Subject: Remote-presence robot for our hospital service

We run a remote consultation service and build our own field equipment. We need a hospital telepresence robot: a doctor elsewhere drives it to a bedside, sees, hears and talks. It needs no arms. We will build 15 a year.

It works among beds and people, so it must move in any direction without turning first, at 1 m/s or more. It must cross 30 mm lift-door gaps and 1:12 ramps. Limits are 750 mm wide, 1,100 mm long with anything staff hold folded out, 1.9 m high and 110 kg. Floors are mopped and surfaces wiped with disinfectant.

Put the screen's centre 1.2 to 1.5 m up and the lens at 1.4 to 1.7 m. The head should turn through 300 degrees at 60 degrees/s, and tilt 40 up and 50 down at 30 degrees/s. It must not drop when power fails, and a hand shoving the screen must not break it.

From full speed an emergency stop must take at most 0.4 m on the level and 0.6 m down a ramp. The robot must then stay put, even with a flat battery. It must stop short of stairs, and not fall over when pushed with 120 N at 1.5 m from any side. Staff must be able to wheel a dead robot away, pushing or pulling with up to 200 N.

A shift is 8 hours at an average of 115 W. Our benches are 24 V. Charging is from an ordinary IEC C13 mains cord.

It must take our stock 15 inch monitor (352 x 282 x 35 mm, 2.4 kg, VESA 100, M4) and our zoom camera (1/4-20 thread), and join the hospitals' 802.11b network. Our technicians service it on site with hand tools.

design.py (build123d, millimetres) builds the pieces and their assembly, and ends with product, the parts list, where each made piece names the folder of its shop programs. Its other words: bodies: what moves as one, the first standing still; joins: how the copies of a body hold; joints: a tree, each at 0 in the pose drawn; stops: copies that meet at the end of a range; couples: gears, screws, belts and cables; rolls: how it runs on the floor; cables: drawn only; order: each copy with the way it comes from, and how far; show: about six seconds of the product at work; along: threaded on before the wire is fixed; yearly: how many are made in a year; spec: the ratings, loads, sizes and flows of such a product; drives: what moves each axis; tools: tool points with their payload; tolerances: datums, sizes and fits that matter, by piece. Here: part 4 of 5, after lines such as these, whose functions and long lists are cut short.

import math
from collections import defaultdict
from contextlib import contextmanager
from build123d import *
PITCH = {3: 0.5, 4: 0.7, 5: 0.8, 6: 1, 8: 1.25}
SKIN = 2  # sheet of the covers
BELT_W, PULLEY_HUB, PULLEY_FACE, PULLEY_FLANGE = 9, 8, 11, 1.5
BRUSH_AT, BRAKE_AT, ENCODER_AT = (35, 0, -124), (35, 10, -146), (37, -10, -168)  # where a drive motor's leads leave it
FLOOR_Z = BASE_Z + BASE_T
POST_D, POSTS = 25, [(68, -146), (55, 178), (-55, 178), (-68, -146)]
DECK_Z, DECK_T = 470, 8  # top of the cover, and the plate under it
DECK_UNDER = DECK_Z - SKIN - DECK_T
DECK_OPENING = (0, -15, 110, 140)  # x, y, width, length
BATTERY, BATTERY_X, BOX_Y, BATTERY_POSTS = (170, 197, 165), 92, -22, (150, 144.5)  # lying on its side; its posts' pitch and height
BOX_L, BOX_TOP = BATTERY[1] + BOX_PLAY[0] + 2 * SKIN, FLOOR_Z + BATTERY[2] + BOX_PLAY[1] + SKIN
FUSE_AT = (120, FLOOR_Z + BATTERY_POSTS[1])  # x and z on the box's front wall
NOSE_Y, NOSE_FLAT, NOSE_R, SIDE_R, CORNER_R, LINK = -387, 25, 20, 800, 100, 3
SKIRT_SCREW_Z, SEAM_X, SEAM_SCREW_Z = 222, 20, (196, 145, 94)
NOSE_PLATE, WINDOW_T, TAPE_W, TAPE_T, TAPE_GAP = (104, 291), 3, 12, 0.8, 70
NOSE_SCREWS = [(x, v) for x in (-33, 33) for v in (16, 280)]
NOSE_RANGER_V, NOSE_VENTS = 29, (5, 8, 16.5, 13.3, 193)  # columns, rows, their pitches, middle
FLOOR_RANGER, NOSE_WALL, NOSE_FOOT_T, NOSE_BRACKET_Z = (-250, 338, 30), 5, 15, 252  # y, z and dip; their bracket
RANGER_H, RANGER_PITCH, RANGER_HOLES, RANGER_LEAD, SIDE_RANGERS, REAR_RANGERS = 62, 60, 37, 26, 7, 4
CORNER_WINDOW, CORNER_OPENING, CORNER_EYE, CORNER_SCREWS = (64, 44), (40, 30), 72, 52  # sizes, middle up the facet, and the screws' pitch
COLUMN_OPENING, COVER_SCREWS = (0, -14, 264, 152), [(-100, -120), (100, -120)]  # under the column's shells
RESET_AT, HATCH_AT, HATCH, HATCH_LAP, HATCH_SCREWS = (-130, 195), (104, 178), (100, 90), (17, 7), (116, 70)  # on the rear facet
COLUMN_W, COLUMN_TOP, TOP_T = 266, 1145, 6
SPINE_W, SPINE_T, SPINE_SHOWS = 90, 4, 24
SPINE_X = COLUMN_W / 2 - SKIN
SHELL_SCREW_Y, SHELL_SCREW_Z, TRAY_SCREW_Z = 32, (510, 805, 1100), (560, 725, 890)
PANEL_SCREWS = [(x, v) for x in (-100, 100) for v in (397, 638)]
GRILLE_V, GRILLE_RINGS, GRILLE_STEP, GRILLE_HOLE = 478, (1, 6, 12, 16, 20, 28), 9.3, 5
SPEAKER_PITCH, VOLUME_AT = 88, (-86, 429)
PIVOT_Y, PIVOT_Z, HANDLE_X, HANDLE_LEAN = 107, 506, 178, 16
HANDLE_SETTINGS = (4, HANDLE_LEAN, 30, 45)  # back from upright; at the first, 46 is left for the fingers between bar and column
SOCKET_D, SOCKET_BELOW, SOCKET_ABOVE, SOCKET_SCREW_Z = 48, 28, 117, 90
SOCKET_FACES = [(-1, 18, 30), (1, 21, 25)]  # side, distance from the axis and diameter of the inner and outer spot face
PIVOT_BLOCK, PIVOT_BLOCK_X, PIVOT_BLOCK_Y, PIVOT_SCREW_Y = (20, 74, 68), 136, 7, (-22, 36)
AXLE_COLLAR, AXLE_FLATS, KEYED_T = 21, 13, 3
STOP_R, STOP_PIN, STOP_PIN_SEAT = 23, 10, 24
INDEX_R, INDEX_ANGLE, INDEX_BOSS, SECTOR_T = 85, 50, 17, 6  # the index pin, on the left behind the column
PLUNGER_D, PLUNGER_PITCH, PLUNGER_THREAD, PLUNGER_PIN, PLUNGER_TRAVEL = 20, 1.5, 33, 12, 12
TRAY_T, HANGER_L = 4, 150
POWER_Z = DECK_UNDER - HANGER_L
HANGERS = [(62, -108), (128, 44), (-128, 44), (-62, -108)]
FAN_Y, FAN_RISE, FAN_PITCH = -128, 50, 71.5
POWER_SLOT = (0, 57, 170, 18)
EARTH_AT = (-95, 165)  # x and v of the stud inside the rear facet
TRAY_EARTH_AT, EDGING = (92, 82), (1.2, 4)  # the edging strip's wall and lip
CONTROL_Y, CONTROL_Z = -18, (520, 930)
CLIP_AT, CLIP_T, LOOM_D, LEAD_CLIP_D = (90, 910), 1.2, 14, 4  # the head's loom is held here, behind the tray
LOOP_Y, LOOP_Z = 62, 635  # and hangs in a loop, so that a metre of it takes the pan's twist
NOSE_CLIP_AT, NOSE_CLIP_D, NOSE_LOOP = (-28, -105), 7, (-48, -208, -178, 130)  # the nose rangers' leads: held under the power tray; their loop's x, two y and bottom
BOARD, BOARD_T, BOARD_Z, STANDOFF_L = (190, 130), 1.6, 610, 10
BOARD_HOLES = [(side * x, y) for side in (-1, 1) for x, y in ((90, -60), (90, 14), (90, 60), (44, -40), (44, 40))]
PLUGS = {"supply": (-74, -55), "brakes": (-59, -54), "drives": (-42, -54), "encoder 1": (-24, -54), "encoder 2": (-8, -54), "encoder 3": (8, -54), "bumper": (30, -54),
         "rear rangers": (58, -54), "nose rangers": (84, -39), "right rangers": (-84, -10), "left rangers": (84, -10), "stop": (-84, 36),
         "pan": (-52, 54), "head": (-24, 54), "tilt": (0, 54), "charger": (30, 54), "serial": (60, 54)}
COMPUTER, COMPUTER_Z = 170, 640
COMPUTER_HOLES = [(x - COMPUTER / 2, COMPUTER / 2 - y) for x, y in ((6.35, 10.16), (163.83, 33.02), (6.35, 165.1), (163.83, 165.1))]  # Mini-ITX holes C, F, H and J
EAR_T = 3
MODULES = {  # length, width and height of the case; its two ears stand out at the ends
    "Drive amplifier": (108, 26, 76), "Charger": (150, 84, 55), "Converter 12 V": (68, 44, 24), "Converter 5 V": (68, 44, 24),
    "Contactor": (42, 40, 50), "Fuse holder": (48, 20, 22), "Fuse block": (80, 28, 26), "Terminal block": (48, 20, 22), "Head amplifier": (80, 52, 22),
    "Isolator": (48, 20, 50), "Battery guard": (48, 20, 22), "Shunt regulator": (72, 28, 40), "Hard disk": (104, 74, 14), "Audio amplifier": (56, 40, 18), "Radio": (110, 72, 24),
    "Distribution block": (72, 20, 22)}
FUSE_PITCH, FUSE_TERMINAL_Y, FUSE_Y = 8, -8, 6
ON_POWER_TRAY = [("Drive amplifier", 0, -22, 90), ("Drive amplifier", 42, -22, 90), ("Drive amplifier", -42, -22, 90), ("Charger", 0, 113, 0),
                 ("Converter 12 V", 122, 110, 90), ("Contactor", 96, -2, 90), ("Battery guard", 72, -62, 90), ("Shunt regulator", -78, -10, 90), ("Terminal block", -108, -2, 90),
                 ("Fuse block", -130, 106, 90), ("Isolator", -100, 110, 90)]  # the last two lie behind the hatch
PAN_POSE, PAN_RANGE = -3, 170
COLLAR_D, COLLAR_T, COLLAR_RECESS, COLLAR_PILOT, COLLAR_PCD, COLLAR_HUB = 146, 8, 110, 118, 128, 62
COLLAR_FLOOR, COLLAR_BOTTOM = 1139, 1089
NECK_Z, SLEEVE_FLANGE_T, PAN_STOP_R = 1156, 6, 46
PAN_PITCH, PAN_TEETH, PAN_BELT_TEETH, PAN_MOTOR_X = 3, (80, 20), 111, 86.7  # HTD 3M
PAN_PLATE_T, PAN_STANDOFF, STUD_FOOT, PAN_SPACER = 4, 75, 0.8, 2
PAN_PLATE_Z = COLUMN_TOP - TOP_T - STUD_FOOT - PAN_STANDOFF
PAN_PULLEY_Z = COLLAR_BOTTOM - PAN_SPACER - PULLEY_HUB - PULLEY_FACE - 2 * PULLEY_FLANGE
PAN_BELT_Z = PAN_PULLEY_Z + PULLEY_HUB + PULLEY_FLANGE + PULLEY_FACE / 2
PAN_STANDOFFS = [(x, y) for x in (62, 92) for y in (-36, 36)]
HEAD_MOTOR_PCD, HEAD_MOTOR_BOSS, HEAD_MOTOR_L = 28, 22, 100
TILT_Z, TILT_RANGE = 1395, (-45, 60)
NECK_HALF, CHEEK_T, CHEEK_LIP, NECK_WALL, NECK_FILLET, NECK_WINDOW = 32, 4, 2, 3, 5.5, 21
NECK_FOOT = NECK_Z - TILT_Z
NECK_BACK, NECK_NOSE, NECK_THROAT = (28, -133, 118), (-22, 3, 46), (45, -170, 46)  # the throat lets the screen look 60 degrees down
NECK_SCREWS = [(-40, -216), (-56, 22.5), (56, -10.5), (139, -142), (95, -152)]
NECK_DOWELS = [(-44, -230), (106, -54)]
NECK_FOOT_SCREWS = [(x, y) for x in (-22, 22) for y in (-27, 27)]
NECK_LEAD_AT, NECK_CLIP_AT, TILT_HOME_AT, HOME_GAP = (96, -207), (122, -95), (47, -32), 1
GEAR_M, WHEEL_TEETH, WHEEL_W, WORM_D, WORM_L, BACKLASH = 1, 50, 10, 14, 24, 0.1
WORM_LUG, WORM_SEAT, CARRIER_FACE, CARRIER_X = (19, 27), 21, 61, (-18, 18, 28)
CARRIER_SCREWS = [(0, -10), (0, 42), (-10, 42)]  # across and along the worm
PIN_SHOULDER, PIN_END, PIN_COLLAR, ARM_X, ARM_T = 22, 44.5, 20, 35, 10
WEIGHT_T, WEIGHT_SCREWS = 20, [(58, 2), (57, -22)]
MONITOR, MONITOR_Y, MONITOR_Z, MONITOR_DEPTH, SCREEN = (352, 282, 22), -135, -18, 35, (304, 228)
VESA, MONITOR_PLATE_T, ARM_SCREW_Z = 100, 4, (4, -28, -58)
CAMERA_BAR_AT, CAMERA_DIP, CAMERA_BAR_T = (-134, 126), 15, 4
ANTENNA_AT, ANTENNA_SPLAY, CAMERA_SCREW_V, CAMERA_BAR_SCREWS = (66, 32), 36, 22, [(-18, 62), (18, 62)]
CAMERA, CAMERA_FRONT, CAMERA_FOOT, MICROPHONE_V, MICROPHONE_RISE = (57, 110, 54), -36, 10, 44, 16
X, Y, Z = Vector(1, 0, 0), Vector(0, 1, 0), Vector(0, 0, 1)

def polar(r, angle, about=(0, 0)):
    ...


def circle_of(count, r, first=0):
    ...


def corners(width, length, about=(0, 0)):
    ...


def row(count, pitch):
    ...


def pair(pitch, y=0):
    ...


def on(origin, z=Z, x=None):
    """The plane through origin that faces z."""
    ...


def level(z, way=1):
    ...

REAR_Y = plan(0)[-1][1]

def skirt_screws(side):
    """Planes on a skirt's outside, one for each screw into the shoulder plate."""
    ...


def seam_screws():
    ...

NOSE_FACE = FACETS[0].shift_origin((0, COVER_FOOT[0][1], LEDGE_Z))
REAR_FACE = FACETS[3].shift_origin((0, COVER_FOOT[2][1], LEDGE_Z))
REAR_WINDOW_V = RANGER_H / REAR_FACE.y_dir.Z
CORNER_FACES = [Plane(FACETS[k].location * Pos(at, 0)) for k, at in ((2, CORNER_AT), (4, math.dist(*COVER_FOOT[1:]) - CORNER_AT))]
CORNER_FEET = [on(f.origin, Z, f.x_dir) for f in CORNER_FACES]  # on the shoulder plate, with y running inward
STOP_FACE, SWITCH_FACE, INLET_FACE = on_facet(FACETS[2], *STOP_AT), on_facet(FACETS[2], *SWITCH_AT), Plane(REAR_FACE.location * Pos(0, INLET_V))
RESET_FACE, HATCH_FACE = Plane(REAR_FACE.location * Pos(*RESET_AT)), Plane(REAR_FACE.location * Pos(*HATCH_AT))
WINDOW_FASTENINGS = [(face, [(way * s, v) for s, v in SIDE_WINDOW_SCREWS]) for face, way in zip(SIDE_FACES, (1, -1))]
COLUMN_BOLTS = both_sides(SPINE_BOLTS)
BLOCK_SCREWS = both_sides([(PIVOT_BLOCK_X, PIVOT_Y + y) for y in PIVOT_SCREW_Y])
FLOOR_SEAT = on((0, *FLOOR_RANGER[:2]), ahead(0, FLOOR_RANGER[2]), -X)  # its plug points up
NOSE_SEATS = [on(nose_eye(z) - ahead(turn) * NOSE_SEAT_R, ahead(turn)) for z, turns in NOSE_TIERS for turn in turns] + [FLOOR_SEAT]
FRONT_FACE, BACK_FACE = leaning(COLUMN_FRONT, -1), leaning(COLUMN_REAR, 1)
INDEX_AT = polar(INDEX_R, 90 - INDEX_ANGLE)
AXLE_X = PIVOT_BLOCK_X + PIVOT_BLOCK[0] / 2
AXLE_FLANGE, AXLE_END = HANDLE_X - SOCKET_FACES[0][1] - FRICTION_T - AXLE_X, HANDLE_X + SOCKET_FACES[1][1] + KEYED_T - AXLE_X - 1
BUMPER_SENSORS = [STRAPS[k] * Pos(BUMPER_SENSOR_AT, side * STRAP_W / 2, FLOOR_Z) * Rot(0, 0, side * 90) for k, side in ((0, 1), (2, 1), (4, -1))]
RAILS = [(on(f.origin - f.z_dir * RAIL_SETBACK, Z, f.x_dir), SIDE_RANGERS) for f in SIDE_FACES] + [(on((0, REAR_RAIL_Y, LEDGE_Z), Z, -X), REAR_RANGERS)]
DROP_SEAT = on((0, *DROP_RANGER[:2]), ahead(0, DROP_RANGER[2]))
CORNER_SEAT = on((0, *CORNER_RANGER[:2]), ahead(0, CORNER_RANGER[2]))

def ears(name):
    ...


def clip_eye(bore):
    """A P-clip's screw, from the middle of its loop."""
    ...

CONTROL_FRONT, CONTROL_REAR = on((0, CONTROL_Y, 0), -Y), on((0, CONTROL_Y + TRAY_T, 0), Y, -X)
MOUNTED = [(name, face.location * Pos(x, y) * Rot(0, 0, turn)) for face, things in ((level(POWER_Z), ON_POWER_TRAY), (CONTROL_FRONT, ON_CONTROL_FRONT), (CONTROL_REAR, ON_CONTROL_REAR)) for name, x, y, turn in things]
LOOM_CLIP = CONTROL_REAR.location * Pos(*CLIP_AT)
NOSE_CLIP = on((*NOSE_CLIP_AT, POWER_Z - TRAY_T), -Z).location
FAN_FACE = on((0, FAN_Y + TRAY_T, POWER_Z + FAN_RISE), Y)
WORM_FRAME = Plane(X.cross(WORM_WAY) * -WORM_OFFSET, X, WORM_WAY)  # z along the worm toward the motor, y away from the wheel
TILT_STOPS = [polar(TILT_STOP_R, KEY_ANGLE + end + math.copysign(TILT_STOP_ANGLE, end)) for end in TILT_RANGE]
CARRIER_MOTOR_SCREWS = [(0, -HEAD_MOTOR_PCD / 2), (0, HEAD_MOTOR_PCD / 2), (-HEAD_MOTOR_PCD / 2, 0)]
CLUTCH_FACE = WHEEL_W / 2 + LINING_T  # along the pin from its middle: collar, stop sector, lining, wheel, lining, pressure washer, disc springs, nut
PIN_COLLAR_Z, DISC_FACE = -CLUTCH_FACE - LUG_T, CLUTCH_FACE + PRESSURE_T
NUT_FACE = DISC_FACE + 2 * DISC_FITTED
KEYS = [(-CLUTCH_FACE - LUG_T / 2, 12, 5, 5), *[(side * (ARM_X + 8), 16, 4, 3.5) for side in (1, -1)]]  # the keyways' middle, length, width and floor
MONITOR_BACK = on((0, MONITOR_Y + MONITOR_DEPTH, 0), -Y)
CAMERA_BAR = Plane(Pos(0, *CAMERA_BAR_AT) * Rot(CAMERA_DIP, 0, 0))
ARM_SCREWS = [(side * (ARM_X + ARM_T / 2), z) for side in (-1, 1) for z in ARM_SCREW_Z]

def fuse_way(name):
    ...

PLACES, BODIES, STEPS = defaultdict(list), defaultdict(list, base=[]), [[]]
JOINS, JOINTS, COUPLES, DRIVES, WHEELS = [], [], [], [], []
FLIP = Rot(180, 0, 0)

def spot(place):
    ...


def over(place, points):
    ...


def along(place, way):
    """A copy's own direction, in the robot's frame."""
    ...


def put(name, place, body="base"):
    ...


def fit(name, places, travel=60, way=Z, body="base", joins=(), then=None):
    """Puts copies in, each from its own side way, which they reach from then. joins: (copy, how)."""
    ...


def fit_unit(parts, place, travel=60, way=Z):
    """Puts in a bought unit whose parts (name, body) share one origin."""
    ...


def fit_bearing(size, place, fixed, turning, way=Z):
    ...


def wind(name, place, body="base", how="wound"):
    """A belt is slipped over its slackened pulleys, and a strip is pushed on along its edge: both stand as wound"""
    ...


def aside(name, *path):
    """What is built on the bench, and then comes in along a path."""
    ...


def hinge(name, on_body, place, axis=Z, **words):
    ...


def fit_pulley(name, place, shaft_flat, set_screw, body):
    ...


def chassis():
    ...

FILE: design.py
def earth(stud, sheet, t, turns):
    """A stud of its own, bare of paint, with ring terminals under a toothed nut."""
    fit("Clinch stud M5x12", stud * Pos(0, 0, -t), 14, -Z, joins=[(sheet, "press")])
    fit("Washer M5", stud, 14)
    for k, turn in enumerate(turns):
        fit("Earth terminal", stud * Pos(0, 0, 1 + 0.8 * k) * Rot(0, 0, turn), 14)
    fit("Flange nut M5", stud * Pos(0, 0, 1 + 0.8 * len(turns)), 14)


def fit_modules(things):
    for name, place in things:
        fit(name, place, 20)
        fit("Nylon patch button screw M4x8", over(place * Pos(0, 0, EAR_T), ears(name)), 10)


def deck():
    with aside("power tray", Z * 220):
        earth(Pos(*TRAY_EARTH_AT, POWER_Z), fit("Power tray", Pos()), TRAY_T, [90])
        wind("Tray edging", Pos(*POWER_SLOT[:2], POWER_Z - TRAY_T))
        fit_clip(NOSE_CLIP, NOSE_CLIP_D, "base")
        fit_unit([("Fan frame", "base"), ("Fan rotor", "fan")], FAN_FACE, 30)
        fit("Cap screw M4x30", over(FAN_FACE.offset(25), corners(FAN_PITCH, FAN_PITCH)), 35)
        fit_modules(MOUNTED[:len(ON_POWER_TRAY)])
        fit("Tray hanger", over(level(POWER_Z), HANGERS))
        fit("Nylon patch cap screw M5x12", [p * FLIP for p in over(level(POWER_Z - TRAY_T), HANGERS)], 16)
        fit("Deck plate", level(DECK_UNDER))
        wind("Deck edging", Pos(*DECK_OPENING[:2], DECK_UNDER))
        fit("Nylon patch countersunk screw M5x16", over(level(DECK_UNDER + DECK_T), HANGERS), 20)
    hinge("fan", "base", FAN_FACE)
    fit("Nylon patch countersunk screw M8x25", over(level(DECK_UNDER + DECK_T), POSTS), 30)

def covers():
    with aside("cover", Z * 920):
        cover = fit("Upper cover", Pos())
        earth(REAR_FACE.location * Pos(*EARTH_AT, -SKIN) * FLIP, cover, SKIN, [0, 90])
        fit("Clinch nut M5", [p * FLIP for p in over(NOSE_FACE.offset(-SKIN), NOSE_SCREWS)], 5, joins=[(cover, "press")])
        fit("Clinch nut M4", [p * FLIP for p in over(HATCH_FACE.offset(-SKIN), corners(*HATCH_SCREWS))], 5, joins=[(cover, "press")])
        for (face, screws), turn in zip(WINDOW_FASTENINGS, (0, 180)):
            fit("Side window", face.location * Pos(0, 0, WINDOW_T / 2) * Rot(0, turn, 0), 10, -Z if turn else Z)
            fit("Tapping screw 2.9x9.5", over(face.offset(WINDOW_T), screws), 12)
        for face in CORNER_FACES:
            fit("Corner window", face.location * Pos(0, CORNER_EYE), 10)
            fit("Tapping screw 2.9x9.5", over(face.offset(WINDOW_T), pair(CORNER_SCREWS, CORNER_EYE)), 12)
        tapes = fit("Rear window tape", over(REAR_FACE, [(0, REAR_WINDOW_V + v) for v in row(2, TAPE_GAP)]), 5, joins=[(cover, "glue")])
        fit("Rear window", REAR_FACE.location * Pos(0, REAR_WINDOW_V, TAPE_T), 10, joins=[(tape, "glue") for tape in tapes])
        fit_unit([("Stop button", "base"), ("Stop button head", "base")], STOP_FACE, 45)
        fit("Stop button nut", STOP_FACE.offset(-SKIN).location * FLIP, 40)
        fit("Power switch", SWITCH_FACE, 26, -Z)
        fit("Power switch nut", SWITCH_FACE, 24)
        fit("Reset button", RESET_FACE, 36)
        fit("Reset button nut", RESET_FACE.offset(-SKIN).location * FLIP, 34)
        fit("Mains inlet", INLET_FACE, 30)
        fit("Button screw M3x10", over(INLET_FACE.offset(3), pair(40)), 14)
        fit("Nylon insert nut M3", [p * FLIP for p in over(INLET_FACE.offset(-SKIN), pair(40))], 8)
        fit("Nose plate", NOSE_FACE, 10)
        fit("Nylon patch button screw M5x10", over(NOSE_FACE.offset(WINDOW_T), NOSE_SCREWS), 14)
        eyes = pair(RANGER_HOLES, NOSE_RANGER_V)
        with aside("nose rangers", NOSE_FACE.z_dir * -40):
            fit("Nose bracket", Pos())
            for seat in NOSE_SEATS[-2::-1] + [FLOOR_SEAT]:
                fit("Floor ranger" if seat is FLOOR_SEAT else "Ranger", seat, 8)
                fit("Tapping screw 2.9x9.5", over(seat.offset(1.5), pair(RANGER_HOLES)), 12)
        fit("Button screw M3x25", over(NOSE_FACE.offset(WINDOW_T), eyes), 30)
        fit("Nylon insert nut M3", [p * FLIP for p in over(NOSE_FACE.offset(-NOSE_FOOT_T), eyes)], 8)
    fit("Service hatch", HATCH_FACE, 10)
    fit("Nylon patch button screw M4x8", over(HATCH_FACE.offset(SKIN), corners(*HATCH_SCREWS)), 12)
    fit("Nylon patch button screw M4x8", over(level(DECK_Z), COVER_SCREWS), 12)
    with aside("right skirt", X * 120):
        right = fit("Right skirt", Pos())
        fit("Seam strip", [on((0, y, SEAM_SCREW_Z[1]), way, X) for y, way in ((NOSE_Y + SKIN, Y), (REAR_Y - SKIN, -Y))], 10, joins=[(right, "weld")])
    fit("Left skirt", Pos(), 120, -X)
    fit("Nylon patch button screw M4x8", skirt_screws(1) + skirt_screws(-1) + seam_screws(), 12)


def fit_clip(place, bore, body):
    fit(f"Cable clip {bore}", place, 10, body=body)
    fit("Washer M4", place * Pos(*clip_eye(bore), 2 * CLIP_T), 5, body=body)
    fit("Nylon patch button screw M4x8", place * Pos(*clip_eye(bore), 2 * CLIP_T + 0.8), 12, body=body)


def column():
    fit("Spine", [Pos(), Rot(0, 0, 180)])
    fit("Nylon patch cap screw M8x12", over(level(DECK_Z - SKIN + SPINE_T), COLUMN_BOLTS), 20)
    with aside("control tray", -Y * 120):
        fit("Control tray", Pos())
        fit_modules(MOUNTED[len(ON_POWER_TRAY):])
        for name, middle, spots in (("Computer", COMPUTER_AT, COMPUTER_HOLES), ("Controller board", BOARD_AT, BOARD_HOLES)):
            fit("Board standoff", over(middle * Pos(0, 0, -STANDOFF_L), spots), 10)
            fit(name, middle, 10)
            fit("Nylon patch button screw M3x6", over(middle * Pos(0, 0, BOARD_T), spots), 10)
        fit_clip(LOOM_CLIP, LOOM_D, "base")
    fit("Nylon patch countersunk screw M4x8", [on((side * SPINE_X, 0, z), X * side) for side in (-1, 1) for z in TRAY_SCREW_Z], 12)


def stop_pin(name, place, seat, owner, body):
    """A dowel pressed into a face, with a soft sleeve on the 10 mm that stand out."""
    pin = fit(name, place * Pos(0, 0, -seat), seat + 2, body=body, joins=[(owner, "press")])
    fit("Stop sleeve", place, 12, body=body, joins=[(pin, "glue")])


def column_top():
    top = level(COLUMN_TOP)
    with aside("top plate", Z * 110):
        lid = fit("Top plate", top.offset(-TOP_T))
        fit("Weld stud", [p * FLIP for p in over(top.offset(-TOP_T), PAN_STANDOFFS + COLUMN_BOLTS)], 10, joins=[(lid, "weld")])
        fit("Pan standoff", over(level(PAN_PLATE_Z), PAN_STANDOFFS), 20, -Z)
        collar = fit("Pan collar", Pos(), 70)
        fit("Nylon patch countersunk screw M4x12", over(top.offset(COLLAR_T), circle_of(6, COLLAR_PCD / 2)), 16)
        for place in (level(COLLAR_FLOOR - 7), level(COLLAR_BOTTOM + 7, -1)):
            if place.z_dir.Z < 0:
                fit("Bearing spacer", level(COLLAR_BOTTOM + 7), 50, -Z, "pan")
            outer, _ = fit_bearing("6808", place, "base", "pan")
            JOINS.append([outer, collar, "press"])
        stop_pin("Dowel 6x16", Pos(0, PAN_STOP_R, COLLAR_FLOOR), 6, collar, "base")
        with aside("home sensor", Z * 35):
            fit("Home sensor", Pos(0, -PAN_STOP_R, COLLAR_FLOOR + 4))
            fit("Thin nut M8x1", Pos(0, -PAN_STOP_R, COLLAR_FLOOR), 8)
        fit("Thin nut M8x1", Pos(0, -PAN_STOP_R, COLLAR_FLOOR - 6) * FLIP, 28)
    fit("Flange nut M5", [p * FLIP for p in over(top.offset(-TOP_T - SPINE_T), COLUMN_BOLTS)], 130, then=Y * -150)


COMPUTER_AT, BOARD_AT = CONTROL_FRONT.location * Pos(0, COMPUTER_Z, STANDOFF_L), CONTROL_REAR.location * Pos(0, BOARD_Z, STANDOFF_L)
PAN = Rot(0, 0, PAN_POSE)
HEAD = PAN * Pos(0, 0, TILT_Z)
LEAD_CLIP = on((-NECK_HALF, *NECK_CLIP_AT), -X, Y).location * Pos(-clip_eye(LEAD_CLIP_D)[0], 0)
CAMERA_AT = HEAD * CAMERA_BAR.offset(CAMERA_BAR_T).location


def neck():
    worm, pin = HEAD * WORM_FRAME.location, HEAD * on((0, 0, 0), X, WORM_FRAME.y_dir).location
    far, cheeks = WORM_LUG[1], [HEAD * on(X * side * NECK_HALF, X * side, Y).location for side in (1, -1)]
    with aside("neck", Z * 120):
        right = fit("Right neck half", HEAD, body="pan")
        outer, _ = fit_bearing("6901", pin * Pos(0, 0, PIN_SHOULDER), "pan", "tilt", -Z)
        JOINS.append([outer, right, "press"])
        fit("Dowel 5x16", over(cheeks[0] * Pos(0, 0, -NECK_HALF - 6), NECK_DOWELS), 12, -Z, "pan", [(right, "press")])
        with aside("tilt drive", along(HEAD, -X * 90)):  # the worm lies in the wheel's throat, so the two go in together
            carrier = fit("Worm carrier", worm, body="pan")
            screw_gear = fit("Worm", worm, 70, -Z, "worm")
            for end in (worm, worm * FLIP):
                outer, _ = fit_bearing("698", end * Pos(0, 0, WORM_SEAT), "pan", "worm")
                JOINS.append([outer, carrier, "press"])
                fit("Worm shim", end * Pos(0, 0, far), 14, body="worm")
            fit("Nylon insert nut M8", worm * FLIP * Pos(0, 0, far + 1), 10, body="worm")
            fit("Coupling", worm * Pos(0, 0, far + 1), 40, body="worm")
            case, shaft = fit_unit([("Tilt motor", "pan"), ("Tilt motor shaft", "worm")], worm * Pos(0, 0, CARRIER_FACE) * Rot(0, 180, 0), 25, -Z)
            fit("Nylon patch cap screw M3x12", [p * FLIP for p in over(worm * Pos(0, 0, CARRIER_FACE - 6), CARRIER_MOTOR_SCREWS)], 14, body="pan")
            fit("Nylon patch set screw M4x5", [worm * Pos(-8, 0, far + 1 + z) * Rot(0, -90, 0) for z in (4.5, 19.5)], 8, body="worm")
            with aside("tilt pin", along(worm, -Y * 30)):
                fit("Tilt pin", pin, body="tilt")
                fit("Key 5x12", pin * on((KEYS[0][3], 0, KEYS[0][0]), X, Z).location, 6, body="tilt")
                fit("Stop sector", pin * Pos(0, 0, PIN_COLLAR_Z), 70, body="tilt")
                fit("Clutch lining", pin * Pos(0, 0, -CLUTCH_FACE), 60, body="tilt")
                wheel = fit("Worm wheel", pin, 60, body="tilt")
                for name, z in (("Clutch lining", WHEEL_W / 2), ("Pressure washer", CLUTCH_FACE), ("Disc spring", DISC_FACE)):
                    fit(name, pin * Pos(0, 0, z), 45, body="tilt")
                fit("Disc spring", pin * Pos(0, 0, NUT_FACE) * FLIP, 40, -Z, "tilt")
                fit("Clutch nut", pin * Pos(0, 0, NUT_FACE), 35, body="tilt")
        fit("Nylon patch button screw M4x12", [worm * on((NECK_HALF, *s), X).location for s in CARRIER_SCREWS], 16, body="pan")
        with aside("left neck half", along(HEAD, -X * 60)):
            left = fit("Left neck half", HEAD, body="pan")
            outer, _ = fit_bearing("6901", pin * FLIP * Pos(0, 0, PIN_SHOULDER), "pan", "tilt", -Z)
            JOINS.append([outer, left, "press"])
            for stop in TILT_STOPS:
                stop_pin("Hardened dowel 6x20", HEAD * on((-PIN_SHOULDER, *stop), X).location, NECK_HALF - PIN_SHOULDER, left, "pan")
            fit("Grommet", cheeks[1] * Pos(NECK_LEAD_AT[0], -NECK_LEAD_AT[1]), 8, body="pan")
            eye = cheeks[1] * Pos(TILT_HOME_AT[0], -TILT_HOME_AT[1])
            fit("Home sensor", eye * Pos(0, 0, ARM_X - NECK_HALF - HOME_GAP), 10, -Z, "pan")  # the arm's tail covers it whenever the head looks up
            fit("Thin nut M8x1", eye * Pos(0, 0, -CHEEK_T) * FLIP, 30, body="pan")
        fit("Button screw M4x40", over(cheeks[1], [(y, -z) for y, z in NECK_SCREWS]), 45, body="pan")
        fit_clip(HEAD * LEAD_CLIP, LEAD_CLIP_D, "pan")
        with aside("pan sleeve", -Z * 20):  # its stop pin is pressed in with the flange flat on the anvil
            sleeve = fit("Pan sleeve", PAN, body="pan")
            fit("Dowel 5x12", PAN * Pos(0, -PAN_STOP_R, NECK_Z - 12), 10, -Z, "pan", [(sleeve, "press")])
        fit("Nylon patch cap screw M5x16", [p * FLIP for p in over(PAN * Pos(0, 0, NECK_Z - SLEEVE_FLANGE_T), NECK_FOOT_SCREWS)], 20, body="pan")
    hinge("pan", "base", HEAD, range=[-PAN_RANGE - PAN_POSE, PAN_RANGE - PAN_POSE])
    hinge("tilt", "pan", HEAD, X, range=list(TILT_RANGE))
    hinge("worm", "pan", worm)
    COUPLES.append({"follows": "worm", "drive": "tilt", "ratio": -WHEEL_TEETH, "between": [screw_gear, wheel]})  # the worm drives, and can't be driven back
    DRIVES.append({"joint": "tilt", "by": [case, shaft], "rated": 8, "peak": 11, "speed": 36})
    for side in (pin, pin * FLIP):
        fit("Tilt spacer", side * Pos(0, 0, NECK_HALF - CHEEK_T), 20, body="tilt")
    fit("Key 4x8", [pin * on((KEYS[1][3], 0, side * (ARM_X + ARM_T - 4)), X, Z).location for side in (1, -1)], 6, body="tilt")
    for side, end in zip((1, -1), (pin, pin * FLIP)):
        fit("Tilt arm", HEAD * Pos(side * (ARM_X + ARM_T / 2), 0), 20, X * side, "tilt")
        fit("Arm washer", end * Pos(0, 0, ARM_X + ARM_T), 5, body="tilt")
        fit("Nylon patch cap screw M4x10", end * Pos(0, 0, ARM_X + ARM_T + 1.5), 14, body="tilt")


def pan_drive():
    fit("Pan spacer", level(COLLAR_BOTTOM - PAN_SPACER), 45, -Z, "pan")
    hub = PAN * Pos(0, 0, PAN_PULLEY_Z)
    wheel = fit("Pan wheel", hub, 40, -Z, "pan")
    fit("Lock nut", hub * FLIP, 16, body="pan")
    fit("Dog point screw M5x10", hub * Pos(27.6, 0, PULLEY_HUB / 2) * Rot(0, 90, 0), 10, body="pan")
    face = Pos(PAN_MOTOR_X, 0, PAN_PLATE_Z - PAN_PLATE_T)
    turn = Rot(0, 0, 180 / PAN_TEETH[1] + PAN_POSE * PAN_TEETH[0] / PAN_TEETH[1])
    with aside("pan motor", -Z * 25, -Y * 120):
        fit("Pan motor plate", level(PAN_PLATE_Z - PAN_PLATE_T))
        case, shaft = put("Pan motor", face), put("Pan motor shaft", face * turn, "pan motor")
        STEPS[-1].append({"put": [case, shaft], "from": [0, 0, -1], "travel": 30})
        fit("Nylon patch button screw M3x10", over(face * Pos(0, 0, PAN_PLATE_T), [(0, y) for y in row(2, HEAD_MOTOR_PCD)]), 14)
        pinion = fit_pulley("Pan pinion", Pos(PAN_MOTOR_X, 0, PAN_PULLEY_Z) * turn, 3, "Nylon patch set screw M4x5", "pan motor")
    slots = [p * FLIP for p in over(level(PAN_PLATE_Z - PAN_PLATE_T), PAN_STANDOFFS)]
    fit("Washer M5", slots, 120, then=Y * -150)
    fit("Nylon patch cap screw M5x12", [p * Pos(0, 0, 1) for p in slots], 120, then=Y * -150)
    hinge("pan motor", "base", face)
    COUPLES.append({"follows": "pan motor", "drive": "pan", "between": [pinion, wheel], "belt": wind("Pan belt", level(PAN_BELT_Z))})  # the motor drives
    DRIVES.append({"joint": "pan", "by": [case, shaft], "rated": 3, "peak": 6, "speed": 90})


def head():
    back = HEAD * MONITOR_BACK.location
    fit("Monitor plate", HEAD, 20, -Y, "tilt")
    fit("Nylon patch countersunk screw M4x12", over(back, ARM_SCREWS), 16, body="tilt")
    fit_unit([("Monitor", "tilt"), ("Monitor gasket", "tilt"), ("Monitor screen", "tilt")], back * Pos(0, MONITOR_Z), 20)
    fit("Nylon patch cap screw M4x12", [p * FLIP for p in over(back * Pos(0, MONITOR_Z, -MONITOR_PLATE_T), corners(VESA, VESA))], 16, body="tilt")
    bar = HEAD * CAMERA_BAR.location
    with aside("camera bar", along(bar, Z * 30)):
        fit("Camera bar", bar, body="tilt")
        lens = CAMERA_AT * on((0, CAMERA_FRONT, CAMERA_FOOT + CAMERA[2] / 2), -Y).location
        camera = put("Camera", CAMERA_AT, "tilt")
        STEPS[-1].append({"put": [camera, put("Lens barrel", lens, "tilt"), put("Lens glass", lens, "tilt")], "from": along(bar, Z), "travel": 10})
        fit("Camera screw", bar * Pos(0, CAMERA_SCREW_V) * FLIP, 14, body="tilt")
        holder = CAMERA_AT * Pos(0, MICROPHONE_V, CAMERA_FOOT + CAMERA[2])
        clip = fit("Microphone holder", holder, 10, body="tilt", joins=[(camera, "glue")])
        fit("Microphone", holder * on((0, 0, MICROPHONE_RISE), -Y).location, 30, body="tilt", joins=[(clip, "glue")])
        for x, turn in zip((ANTENNA_AT[0], -ANTENNA_AT[0]), (0, 180)):
            fit("Antenna", CAMERA_AT * Pos(x, ANTENNA_AT[1]) * Rot(0, 0, turn), 14, body="tilt")
            fit("Antenna nut", bar * Pos(x, ANTENNA_AT[1]) * FLIP, 10, body="tilt")
    fit("Nylon patch button screw M4x8", [p * FLIP for p in over(bar * Pos(0, 0, -MONITOR_PLATE_T), CAMERA_BAR_SCREWS)], 12, body="tilt")
    wind("Neck edging", HEAD * Pos(0, *NECK_NOSE[:2]), "pan")  # once the head's leads are through
    for side in (1, -1):
        fit("Counterweight", HEAD * Pos(side * (ARM_X + ARM_T + WEIGHT_T / 2), 0), 10, X * side, "tilt")
        fit("Cap screw M6x30", [HEAD * on((side * (ARM_X + ARM_T + WEIGHT_T), y, z), X * side).location for y, z in WEIGHT_SCREWS], 35, body="tilt")


def shells():
    with aside("front shell", -Y * 20, Z * 10, -Y * 130):
        shell = fit("Front shell", Pos())
        fit("Clinch nut M4", [p * FLIP for p in over(FRONT_FACE.offset(-SKIN), PANEL_SCREWS)], 5, joins=[(shell, "press")])
    fit("Rear shell", Pos(), 150, Y)
    fit("Nylon patch button screw M4x8", [on((side * COLUMN_W / 2, y, z), X * side) for side in (-1, 1) for y in row(2, 2 * SHELL_SCREW_Y) for z in SHELL_SCREW_Z], 12)
    panel, dial = FRONT_FACE.offset(SKIN), FRONT_FACE.location * Pos(*VOLUME_AT)
    with aside("speaker panel", FRONT_FACE.z_dir * 50):
        fit("Speaker panel", FRONT_FACE)
        fit("Speaker", FRONT_FACE.location * Pos(0, GRILLE_V), 10, -Z)
        lugs = corners(SPEAKER_PITCH, SPEAKER_PITCH, (0, GRILLE_V))
        fit("Button screw M4x12", over(panel, lugs), 14)
        fit("Nylon insert nut M4", [p * FLIP for p in over(FRONT_FACE.offset(-3), lugs)], 8)
        track = fit_unit([("Potentiometer", "base"), ("Potentiometer shaft", "volume")], dial, 18, -Z)
        fit("Potentiometer nut", dial * Pos(0, 0, SKIN), 14)
        fit("Volume knob", dial * Pos(0, 0, 5), 12, body="volume")
        fit("Nylon patch set screw M3x4", dial * on((0, -7, 11), -Y).location, 6, body="volume")
    hinge("volume", "base", dial, range=[-150, 150], holds_by=track)
    fit("Nylon patch button screw M4x8", over(panel, PANEL_SCREWS), 12)


def handle():
    pivot = Pos(0, PIVOT_Y, PIVOT_Z)
    frame, ends = pivot * Rot(-HANDLE_LEAN, 0, 0), [pivot * on((0, 0, 0), X * side).location for side in (1, -1)]
    sockets, cheek = [frame * Rot(0, 0, turn) * Pos(HANDLE_X, 0) for turn in (0, 180)], HANDLE_X + SOCKET_FACES[1][1]
    sector_x = -AXLE_X - SECTOR_T - 1
    plunger = pivot * on((sector_x + PLUNGER_TRAVEL + PLUNGER_THREAD, *INDEX_AT), X).location
    with aside("handle", Z * 5, Y * 150):
        fit("Handle", frame, body="handle")
        _, socket = [fit(name, place, 95, -Z, "handle") for name, place in zip(("Handle socket", "Index socket"), sockets)]
        fit("Nylon patch set screw M8x8", [s * on((-SOCKET_D / 2, 0, SOCKET_SCREW_Z), -X).location for s in sockets], 10, body="handle")
        for side, end, name in zip((1, -1), ends, ("Pivot block", "Index block")):
            with aside(f"pivot {side}", X * side * -60):
                fit("Handle axle", end * Pos(0, 0, AXLE_X))
                if side < 0:
                    with aside("index sector", X * 30):  # the pin is pressed into the sector on the bench, and later, through the block's slot, into the socket
                        sector = fit("Index sector", frame * on((sector_x, 0, 0), X, Y).location, body="handle")
                        pin = fit("Hardened dowel 10x40", sockets[1] * on((STOP_PIN_SEAT - SOCKET_D / 2, 0, STOP_R), -X).location, 20, -Z, "handle", [(socket, "press"), (sector, "press")])
                block = fit(name, pivot * Pos(side * PIVOT_BLOCK_X, 0), 25, X * -side)
                inside = end * Pos(0, 0, AXLE_X - PIVOT_BLOCK[0]) * FLIP
                fit("Thick washer", inside, 5)
                fit("Nylon patch cap screw M8x20", inside * Pos(0, 0, 4), 24)
                fit("Friction washer", end * Pos(0, 0, AXLE_X + AXLE_FLANGE), 48)
        with aside("index plunger", X * 30):
            _, index = fit_unit([("Index plunger", "base"), ("Index plunger pin", "index")], plunger)
            fit("Thin nut M20x1.5", pivot * on((PIVOT_BLOCK[0] - AXLE_X, *INDEX_AT), X).location, 40, -Z)
        fit("Large washer", ends[1] * Pos(0, 0, AXLE_X + AXLE_END), 8)
        fit("Thread lock button screw M8x16", ends[1] * Pos(0, 0, AXLE_X + AXLE_END + 2), 20)
        fit("Keyed washer", ends[0] * Pos(0, 0, cheek), 8)
        with aside("knob", X * 25):
            knob = fit("Handle knob", ends[0] * Pos(0, 0, cheek + KEYED_T), body="knob")
            fit("Stud M8x30", ends[0] * Pos(0, 0, cheek + KEYED_T + 14), 20, -Z, "knob", joins=[(knob, "glue")])
    fit("Cap screw M6x60", over(level(DECK_Z + PIVOT_BLOCK[2] - 18), BLOCK_SCREWS), 125, then=Y * 100)
    swing = [HANDLE_SETTINGS[k] - HANDLE_LEAN for k in (0, -1)]
    hinge("knob", "base", ends[0], type="screw", pitch=PITCH[8], range=[0, 12 * 360], comes_out=True)
    hinge("index", "base", plunger, type="slide", range=[0, PLUNGER_TRAVEL])
    hinge("handle", "base", pivot, -X, range=swing, after={"knob": 180, "index": PLUNGER_TRAVEL}, holds_by=[index, sector])
    return [{"joint": "handle", "at": at, "between": [pin, block]} for at in swing]


chassis()
deck()
column()
covers()
column_top()
neck()
pan_drive()
head()
shells()
STOPS = handle()


# Rails
#   mains        inlet > charger; its earth pin > a stud inside the cover > a stud on the power tray, in green and yellow
#   24 V, 60 A   two batteries in series > fuse holder on their box > isolator > terminal block, on 10 mm2 leads; the charger feeds it with 8 A through its way (10 A) on the fuse block's battery feed
#   24 V drives  terminal block > contactor > the fuse block's switched feed > a way each for three drive amplifiers (20 A, 2.5 mm2), both head amplifiers (7.5 A) and the shunt regulator (10 A), which holds it under 33 V
#   24 V logic   terminal block > the fuse block's battery feed > way "logic" (7.5 A) > power switch > battery guard, which opens under 22 V > both converters, the fan, and the board (0.5 A fuse) for its home sensors
#   24 V stop    the same feed > way "stop" (2 A) > stop button > the power switch's second pole: at DRIVE > the board's latch and run relays > contactor coil and brake relay; at PUSH > the brakes alone
#   12 V, 8 A    converter > distribution block > a lead each to computer, monitor, audio amplifier and radio; the camera is fed over IEEE 1394
#   5 V, 3 A     converter > controller board, with its own fuse > rangers, bumper sensors and encoders
# Loads
#   drive motors 1 to 3: drive amplifiers 1 to 3, commanded by plug "drives"; their encoders: plugs "encoder 1" to "encoder 3"
#   their spring brakes, 0.25 A each: plug "brakes". A stop, a blown fuse, a flat battery or OFF sets them; they and the contactor's coil have two-way clamps, so they close in 30 ms
#   the charger's drive inhibit contact: plug "charger". On mains the run relay stays open, but for one command that creeps straight ahead, at 0.05 m/s with 60 N, until the cord slips out of the inlet
#   pan and tilt motors: head amplifiers 1 and 2, commanded by plug "head"; each one's encoder and home sensor: plugs "pan" and "tilt". The worm holds the head; after its clutch has slipped, the tilt homes again
#   26 rangers, of which nine watch the floor for a drop, ahead, at both sides, behind and at both rear corners: four looms to the "rangers" plugs
#   three bumper sensors, which give its shift and turn: one loom to plug "bumper"
#   stop button: its first contact cuts the contactor and the brakes' supply; its second drops the latch relay at plug "stop", which only the reset button picks up again
#   the processor reads that latch and the drives' rail, so it clears its commands on a stop and finds a welded contactor
# The cover's leads hang in loops that let it rise 240. The head's leads are threaded with bare plugs or crimp contacts; hoods and housings go on afterwards.

CABLES = []


def cable(d, *route, finish="black rubber"):
    """A lead round corners at a radius of over three diameters. A name in the route is the body that carries the corners after it."""
    body, way = "base", []
    for stop in route:
        if isinstance(stop, str):
            body = stop
        else:
            way.append((body, Vector(stop) if body == "base" else (HEAD * Pos(stop)).position))
    runs = [(b - a).normalized() for (_, a), (_, b) in zip(way, way[1:])]
    through = [(*way[0], runs[0])]
    for (body, corner), come, go in zip(way[1:], runs, runs[1:]):
        back = 3.3 * d * math.tan(math.radians(come.get_angle(go)) / 2)
        through += [(body, corner - come * back, come), (body, corner + go * back, go)] if back > 1 else [(body, corner, go)]
    CABLES.append({"d": d, "finish": finish, "through": [[body, list(p), list(v)] for body, p, v in through + [(*way[-1], runs[-1])]]})


def out_of(place, point, reach, way=Z):
    """A lead's end on a unit, and its first corner."""
    return [(spot(place) * Pos(Vector(point) + way * r)).position for r in (0, reach)]


def terminal(name, k, reach, copy=0):
    return out_of(PLACES[name][copy], (10 * k, 0, MODULES[name][2]), reach)


def fused(name, reach):
    return out_of(PLACES["Fuse block"][0], (fuse_way(name), FUSE_TERMINAL_Y, MODULES["Fuse block"][2]), reach)


def plug(name, reach=24):
    return out_of(BOARD_AT, (*PLUGS[name], 10), reach)


def socket(x, reach=20):
    return out_of(COMPUTER_AT, (x, COMPUTER / 2, 20), reach, Y)


def to_base(name, x, z):
    """From a plug down through the deck and the power tray's slot."""
    return [*plug(name), (x, 42, 484), (x, POWER_SLOT[1], 350), (x, POWER_SLOT[1], z)]


def hanging(x, y, wide=28):
    """A service loop beside the power tray."""
    return [(x, y, 420), (x, y, 285), (x, y + wide, 285), (x, y + wide, 400)]


def power_leads():
    red, earthed = "#b02018 rubber", "#8fb020 rubber"
    post = lambda side, end: Vector(side * (BATTERY_X + BATTERY[0] / 2 + 7), BOX_Y + end * BATTERY_POSTS[0] / 2, FLOOR_Z + BATTERY_POSTS[1])
    over_box = lambda side, end: [post(side, end), post(side, end) + Z * (BOX_TOP + 5 - post(side, end).Z) - Y * end * 30]
    cable(6, *over_box(1, 1), *over_box(-1, 1)[::-1])
    cable(6, post(1, -1), post(1, -1) - Y * 73, *terminal("Fuse holder", 1, 23.5)[::-1], finish=red)
    cable(6, *terminal("Fuse holder", -1, 33.5), (48, -180, FUSE_AT[1]), (48, -180, 255), (-64, 57, 255), (-64, 57, 390), *terminal("Isolator", 1, 30)[::-1], finish=red)
    cable(6, *terminal("Isolator", -1, 22), *terminal("Terminal block", -1, 50)[::-1], finish=red)
    cable(6, *over_box(-1, -1), (-77, -67, BOX_TOP + 5), (-77, -10, 250), (-77, 57, 250), (-77, 57, 368), *terminal("Terminal block", 1, 36)[::-1])
    cable(7, *terminal("Terminal block", 0, 100), *terminal("Contactor", 0, 72)[::-1], finish=red)
    cable(7, *terminal("Contactor", -1, 56), *fused("switched feed", 80)[::-1], finish=red)
    cable(4, *terminal("Terminal block", -1, 16), (-113, 52, 350), *fused("battery feed", 14)[::-1], finish=red)
    cable(4, *fused("shunt", 36), *terminal("Shunt regulator", 2, 22)[::-1], finish=red)
    for k, (lane, unit) in enumerate(zip((0, 42, -42), PLACES["Drive motor"])):
        cable(6, *fused(f"drive {k + 1}", 74), *terminal("Drive amplifier", -2 - k % 2, 24, k)[::-1], finish=red)
        cable(6, *terminal("Drive amplifier", 2, 22, k), (lane, POWER_SLOT[1], 408), (lane, POWER_SLOT[1], 270), *out_of(unit, BRUSH_AT, 33, X)[::-1])
    for lane, unit in zip((-5, 17, -15), PLACES["Drive motor"]):
        cable(3, *to_base("brakes", lane, 278), *out_of(unit, BRAKE_AT, 41, X)[::-1])
    cable(7, *out_of(INLET_FACE, (0, 0, -24), 20, -Z), (26, 178, 260), (-26, 178, 260), (-26, 178, 400), *terminal("Charger", -3.5, 35)[::-1])
    tray, to_inlet, to_tray = [out_of(place, (17.8, 0, 2), reach, X) for place, reach in zip(PLACES["Earth terminal"], (70, 30, 20))]
    cable(3, *out_of(INLET_FACE, (0, 2, -24), 14, -Z), INLET_FACE.from_local_coords((-24, 2, -38)), *to_inlet[::-1], finish=earthed)
    cable(3, *to_tray, (140, 180, 330), (140, 180, 285), (116, 176, 285), (116, 176, 420), (92, 170, 420), *tray[::-1], finish=earthed)
    cable(4, *terminal("Charger", -4.5, 34), *fused("charger", 63)[::-1])
    switch, stop = out_of(SWITCH_FACE, (0, 0, -SKIN - 10), 30, -Z), out_of(STOP_FACE, (0, 0, -40), 16, -Z)
    cable(4, *fused("logic", 90), (100, 70, 426), *hanging(156, 66), *switch[::-1])
    cable(4, *terminal("Battery guard", 1, 88), *hanging(162, 30), *switch[::-1])
    cable(4, *terminal("Battery guard", -1, 44), (140, -10, 376), (140, 20, 376), *terminal("Converter 12 V", -1.5, 42)[::-1])
    cable(2.5, *terminal("Battery guard", 0, 28), (58, -104, 360), (50, -112, 360), (40, -112, 360))
    cable(4, *terminal("Battery guard", 0, 110), (44, 10, 442), (44, 20, 500), (104, 34, 540), (104, 34, 830), *terminal("Converter 5 V", -1.5, 24)[::-1])
    cable(3, *terminal("Converter 5 V", -0.5, 30), (98, 40, 800), (98, 40, 570), *plug("supply", 34)[::-1])  # with the 24 V core, looped on from the converter's input
    cable(3, *fused("stop", 98), (100, 114, 434), *hanging(156, 108, 22), *stop[::-1])
    cable(3, *switch, *stop[::-1])
    cable(3, *stop, *out_of(RESET_FACE, (0, 0, -33), 14, -Z)[::-1])
    for start, name, x, y in ((stop, "stop", 168, 76), (switch, "stop", 174, 84), (switch, "brakes", 180, 92)):
        cable(3, *start, *hanging(x, y, 22)[::-1], (x - 132, 34, 440), (x - 132, 34, 490), *plug(name, 30)[::-1])
    cable(3, *terminal("Contactor", 1, 60), (46, 26, 440), (46, 26, 490), *plug("stop")[::-1])
    cable(4, *terminal("Converter 12 V", -0.5, 112), (0, -66, 446), *terminal("Distribution block", 0, 26)[::-1])
    cable(4, *terminal("Distribution block", -1, 26), *out_of(COMPUTER_AT, (-30, -78, 14), 24)[::-1])
    for k, reach, x, load in ((1, 34, 102, terminal("Radio", 3, 22)), (2, 20, 108, terminal("Audio amplifier", 1.5, 20))):
        way = terminal("Distribution block", k, reach)
        cable(3, *way, (x, way[1].Y, way[1].Z), (x, load[1].Y, load[1].Z), *load[::-1])
    cable(4, *fused("head", 106), (20, -2, 442), (20, 50, 520), (60, 50, 700), *terminal("Head amplifier", -2, 42, 1)[::-1])
    cable(4, *terminal("Head amplifier", -1, 20, 1), *terminal("Head amplifier", -1, 20, 0)[::-1])
    cable(2, *terminal("Head amplifier", -2, 14, 1), *plug("stop", 16)[::-1])

def signal_leads():
    grey = "#8a8a86 rubber"
    cable(3, *plug("drives"), (30, 20, 484), *terminal("Drive amplifier", 0, 30, 1)[::-1], finish=grey)
    cable(3, *terminal("Charger", 4.5, 77), (-30, 36, 442), (-30, 36, 490), *plug("charger")[::-1], finish=grey)
    for a, b in ((1, 0), (0, 2)):
        cable(3, *terminal("Drive amplifier", 1, 12, a), *terminal("Drive amplifier", 0, 12, b)[::-1], finish=grey)
    for k, (lane, unit) in enumerate(zip((24, 10, -10), PLACES["Drive motor"]), 1):
        cable(4, *to_base(f"encoder {k}", lane, 284), *out_of(unit, ENCODER_AT, 45, X)[::-1], finish=grey)
    for (rail, count), name, lane, end in zip(RAILS, ("right", "left", "rear"), (33, -49, -33), (30, -30, 120)):
        for k, x in enumerate(row(count, RANGER_PITCH)):
            across, up, drop = 2 * (k % 3 - 1), 2 * (k // 3 - 1), RANGER_LEAD + 1
            dipped = [(x, p.Y, RANGER_H - p.Z) for p in out_of(DROP_SEAT, (0, -12.5, 3.5), 16, -Y)]
            back = dipped if k in (0, count - 1) else [(x, -3.5, 12.5), (x, -3.5, drop)]
            back += [(x, 22 + across, drop + up / 2), (end, 22 + across, drop + up / 2), (end, 50, 20 + up)]
            cable(2, *to_base(f"{name} rangers", lane + across, 296 + up), *[rail.from_local_coords((s, y, RANGER_H - z)) for s, y, z in back[::-1]], finish=grey)
    for (rail, _), foot, name, lane, way in zip(RAILS, CORNER_FEET, ("right", "left"), (33, -49), (1, -1)):  # the corner rangers' leads join the side looms
        start, bend = [foot.from_local_coords(p) for p in out_of(CORNER_SEAT, (0, -12.5, 3.5), 16, -Y)]
        cable(2, *to_base(f"{name} rangers", lane, 298), *[rail.from_local_coords((way * s, y, z)) for s, y, z in ((30, 50, 40), (30, 22, 34), (205, 22, 34))], bend, start, finish=grey)
    for k, seat in enumerate(NOSE_SEATS):
        start, bend = out_of(seat, (0, -12.5, 3.5), 12 if seat is FLOOR_SEAT else 9, -Y)
        (u, v), (x, front, rear, bottom), low = polar(2.2, 60 * k), NOSE_LOOP, NOSE_BRACKET_Z - 6
        held = (NOSE_CLIP * Pos(u, 0, NOSE_CLIP_D / 2 + CLIP_T + v)).position
        way = [bend, (0, -220, bend.Z), (x + u, front + v, 290)] if seat is FLOOR_SEAT else [(start.X, start.Y, low), (start.X, -222, low), (x + u, front + v, low)]
        loop = [(x + u, front + v, bottom + v), (x + u, rear - v, bottom + v), (x + u, rear - v, held.Z), held - Y * 35]
        cable(2, start, *way, *loop, *to_base("nose rangers", held.X, held.Z)[::-1], finish=grey)
    past_box = [(40, -160, 260), (40, -160, 59), (110, -176, 59), (150, -170, 59)]
    for k, (sensor, way) in enumerate(zip(BUMPER_SENSORS, (past_box, [(0, 96, 260), (0, 96, 59), (0, 220, 59)], [(-x, y, z) for x, y, z in past_box]))):
        cable(2, *to_base("bumper", 2 * k - 23, 260), *way, *out_of(sensor, (6, 0, 9), 20, X)[::-1], finish=grey)
    cable(3, *plug("head"), *terminal("Head amplifier", 1, 23, 1)[::-1], finish=grey)
    cable(3, *terminal("Head amplifier", 2, 12, 1), *terminal("Head amplifier", 1, 12, 0)[::-1], finish=grey)
    tail = out_of(PLACES["Pan motor"][0], (8, 0, -HEAD_MOTOR_L), 14, -Z)
    cable(4, *terminal("Head amplifier", 0, 36, 1), (80, 43, 930), *tail[::-1])
    cable(3, *plug("pan", 52), (104, 56, 930), *tail[::-1], finish=grey)
    cable(3, *out_of(PLACES["Home sensor"][0], (0, 0, -32), 110, -Z), (50, -30, 955), (60, 58, 945), *plug("pan", 56)[::-1], finish=grey)
    cable(4, *plug("serial"), (-112, 30, 720), (-112, 30, 945), (-112, -52, 945), (-108, -52, 760), *socket(-60)[::-1], finish=grey)
    cable(3, *socket(-45, 12), (-45, -56, 760), *terminal("Hard disk", 0, 24)[::-1], finish=grey)
    cable(4, *socket(-30, 12), (-30, -64, 770), *terminal("Radio", -3, 22)[::-1], finish=grey)
    cable(3, *socket(60, 12), (65, -56, 760), *terminal("Audio amplifier", -0.5, 20)[::-1], finish=grey)
    cable(3, *terminal("Audio amplifier", 0.5, 36), (62, -72, 900), *out_of(PLACES["Speaker"][0], (30, 0, -32), 18, X)[::-1])
    cable(3, *terminal("Audio amplifier", -1.5, 50), (-60, -86, 830), *out_of(PLACES["Potentiometer"][0], (0, 0, -8.5), 20, -Z)[::-1], finish=grey)


def down_the_loop(dx, dy, y):
    """Over the control tray's edge from y, down through the clip and round the hanging loop, off the loom's middle by dx and dy."""
    clip = (LOOM_CLIP * Pos(0, 0, LOOM_D / 2 + CLIP_T)).position
    x, r, over_edge = clip.X + dx, -clip.X / 2 - dx, CONTROL_Z[1] + 30
    turn = [(u, LOOP_Y + dy, z) for angle in (202.5, 247.5, 292.5, 337.5) for u, z in [polar(r / math.cos(math.pi / 8), angle, (clip.X / 2, LOOP_Z))]]
    return [(x, y, over_edge), (x, clip.Y + dy, over_edge), (x, clip.Y + dy, clip.Z - 30), (x, LOOP_Y + dy, clip.Z - 110), *turn, (-dx, LOOP_Y + dy, over_edge)]


def through_sleeve(x, y):
    """Up the pan sleeve, and back along the neck's foot; front lanes run above the rear ones."""
    z = NECK_FOOT + (14 if y < -4 else 8.3)
    return [(x, y, 1025), "pan", (x, y, z)], z


def to_head(d, start, held, x, y, side, end):
    rise, z = through_sleeve(x, y)
    cable(d, *start, *down_the_loop(*held, -48), *rise, (x, 74, z), (x, 120, -185), (side, 130, -104), (side, 96, -66), (side, 17, 17), (side, NECK_NOSE[0], 29), (side, NECK_NOSE[0], 72), "tilt", *end)


def head_leads():
    at_bar = lambda x, v, z: tuple(CAMERA_BAR.from_local_coords((x, v, z)))
    rear, eye = CAMERA_FRONT + CAMERA[1], CAMERA_BAR_T + CAMERA_FOOT + CAMERA[2] / 2
    to_head(6, socket(0, 190), (0, -1), 0, -8, -9, [(-44, 18, 112), (-46, -62, 112), (-46, -66, 76), (-46, MONITOR_BACK.origin.Y, 76)])
    to_head(4, socket(-12, 190), (0, 4.6), -6.5, -8, -16, [(-16, 44, 160), at_bar(-10, rear + 44, eye), at_bar(-10, rear, eye)])
    to_head(3, socket(12, 190), (4.9, -1.7), 6, -8, 8, [(8, 34, 166), at_bar(0, MICROPHONE_V + 70, eye + CAMERA[2] / 2 + MICROPHONE_RISE), at_bar(0, MICROPHONE_V + 27, eye + CAMERA[2] / 2 + MICROPHONE_RISE)])
    for side, lane, held in ((1, 12, (3, -4.4)), (-1, 16, (0.2, -5.5))):
        to_head(2.6, [*terminal("Radio", 2 * side, 12), (20 * side, -52, 915)], held, 6 * side, -1, lane,
                [(side * 30, 0, 138), at_bar(side * ANTENNA_AT[0], ANTENNA_AT[1] + 36, -20), at_bar(side * ANTENNA_AT[0], ANTENNA_AT[1], -20), at_bar(side * ANTENNA_AT[0], ANTENNA_AT[1], CAMERA_BAR_T - 10)])
    for x, start, held in ((-2, terminal("Head amplifier", 0, 30, 0), (-4.9, -1.2)), (2, plug("tilt", 36), (4.2, 2.2))):
        rise, z = through_sleeve(x, -1)
        tail = [tuple(WORM_FRAME.from_local_coords((2 * x, 6, CARRIER_FACE + HEAD_MOTOR_L + s))) for s in (14, 0)]
        cable(3.5, *start, (2 * x - 60, 30, 880), *down_the_loop(*held, 24), *rise, (x, 76, z), (10 + x, 122, -180), *tail)
    rise, z = through_sleeve(10.5, -1)
    cable(3, *plug("tilt", 40), (-50, 34, 880), *down_the_loop(-3.1, -4.4, 24), *rise, (10.5, 76, z), (20, 122, -180), (23, 130, -104), (23, 96, -66), (23, *TILT_HOME_AT), (-2.2, *TILT_HOME_AT))
    rise, z = through_sleeve(-11, -1)
    held = [(LEAD_CLIP * Pos(0, way * 16, LEAD_CLIP_D / 2 + CLIP_T)).position for way in (1, -1)]
    slack = [(-90, 96, -20), (-96, 40, 40), "tilt", (-96, -24, 36), (-90, -70, -20), (-90, MONITOR_BACK.origin.Y, -20)]  # 330 from the clip, where looking up needs 250
    supply = terminal("Distribution block", -2, 34)
    cable(3.5, *supply, (-94, supply[1].Y, supply[1].Z), *down_the_loop(-4, 2.6, -48), *rise, (-11, 72, z), (-11, *NECK_LEAD_AT), (-66, *NECK_LEAD_AT), (-100, 104, -170), (-90, 110, -132), *held, *slack)


power_leads()
signal_leads()
head_leads()


# ---------------------------------------------------------------- what the pieces are

CREAM, DARK, HOOP_GREY, ANODISED, BARE = "#ead9a0 paint", "#2e2c28 paint", "#6b6250 paint", "#3d3a32 anodised aluminium", "aluminium"
SHEET, BAR = "aluminium 5052-H32", "aluminium 6061-T6"
MADE = {
    (SHEET, CREAM): ["Right skirt", "Left skirt", "Seam strip", "Upper cover", "Shoulder plate", "Front shell", "Rear shell", "Speaker panel", "Spine", "Service hatch", "Top plate"],
    (BAR, CREAM): ["Base plate"],
    (SHEET, BARE): ["Battery wall", "Battery door", "Side ranger rail", "Rear ranger rail", "Power tray", "Control tray", "Pan motor plate"],
    (BAR, BARE): ["Deck plate", "Post", "Ball core", "Ball housing", "Guide fork", "Motor plate", "Worm carrier", "Bumper stop", "Bearing spacer", "Pan spacer"],
    (BAR, ANODISED): ["Right neck half", "Left neck half", "Pan collar", "Pan sleeve", "Tilt arm", "Handle socket", "Index socket", "Pivot block", "Index block", "Handle knob"],
    (SHEET, DARK): ["Monitor plate", "Camera bar"],
    (SHEET, HOOP_GREY): ["Bumper hoop"],  # like the top plate it takes weld studs, which would soften 6061-T6
    (BAR, HOOP_GREY): ["Bumper strap"],
    (BAR, "chrome"): ["Volume knob"],
    ("mild steel S235", CREAM): ["Handle"],
    ("mild steel S235", DARK): ["Counterweight"],
    ("steel C45", "steel"): ["Extension plate", "End block", "Drive shaft", "Idle pin", "Tilt pin", "Worm", "Stop sector"],
    ("stainless steel 420", "stainless steel"): ["Primary roller", "Auxiliary roller"],
    ("steel C45", "nickel"): ["Handle axle"],
    ("mild steel S235", "blackened steel"): ["Index sector"],
    ("stainless steel 304", "steel"): ["Keyed washer", "Pressure washer"],
    ("acetal (POM)", "black plastic"): ["Guide roller", "Retainer ring", "Skid"],
    ("acrylic", "#0c0c0c plastic"): ["Nose plate"],
    ("acrylic", "#3a3420 plastic"): ["Side window", "Rear window", "Corner window"],
    ("rubber", "#3a3630 rubber"): ["Ball tyre"],  # urethane of 95 Shore A
    ("PA12", "#8c8878 plastic"): ["Microphone holder", "Nose bracket", "Drop holder", "Corner holder"],
    ("FR4", "green plastic"): ["Controller board"]}
STANDARDS = {"Cap screw": "ISO4762", "Button screw": "ISO7380", "Thread lock button screw": "ISO7380", "Dowel": "ISO2338", "Stud": "ROD", "Washer": "ISO7089",
             "Nylon insert nut": "ISO10511", "Thin nut": "ISO4035", "Clinch nut": "CLINCH", "Clinch stud": "STUD", "Nylon patch cap screw": "ISO4762",
             "Nylon patch button screw": "ISO7380", "Nylon patch countersunk screw": "ISO10642", "Nylon patch set screw": "ISO4026", "Nylon patch hexagon screw": "ISO4017",
             "Tapping screw": "TAPPING"}
BRIGHT = ("Button screw", "Thread lock button screw", "Nylon patch button screw", "Nylon patch countersunk screw", "Tapping screw")


def thread(d, start, end, male=False, pitch=None):
    return {"male": male, "d": d, "pitch": pitch or PITCH[d], "from": list(start), "to": list(end)}


def taps(d, points, start, end):
    return [thread(d, (*p, start), (*p, end)) for p in points]


def bought(what, material, finish, grams, *threads):
    return {"bought": what, "material": material, "finish": finish, "grams": grams, **({"threads": list(threads)} if threads else {})}


def bought_pulley(what, grams, bore, hub, screw_d):
    return bought(f"timing pulley {what}, 9 mm belt, bore {bore}", "aluminium", BARE, grams, thread(screw_d, (bore / 2, 0, PULLEY_HUB / 2), (hub / 2, 0, PULLEY_HUB / 2)))
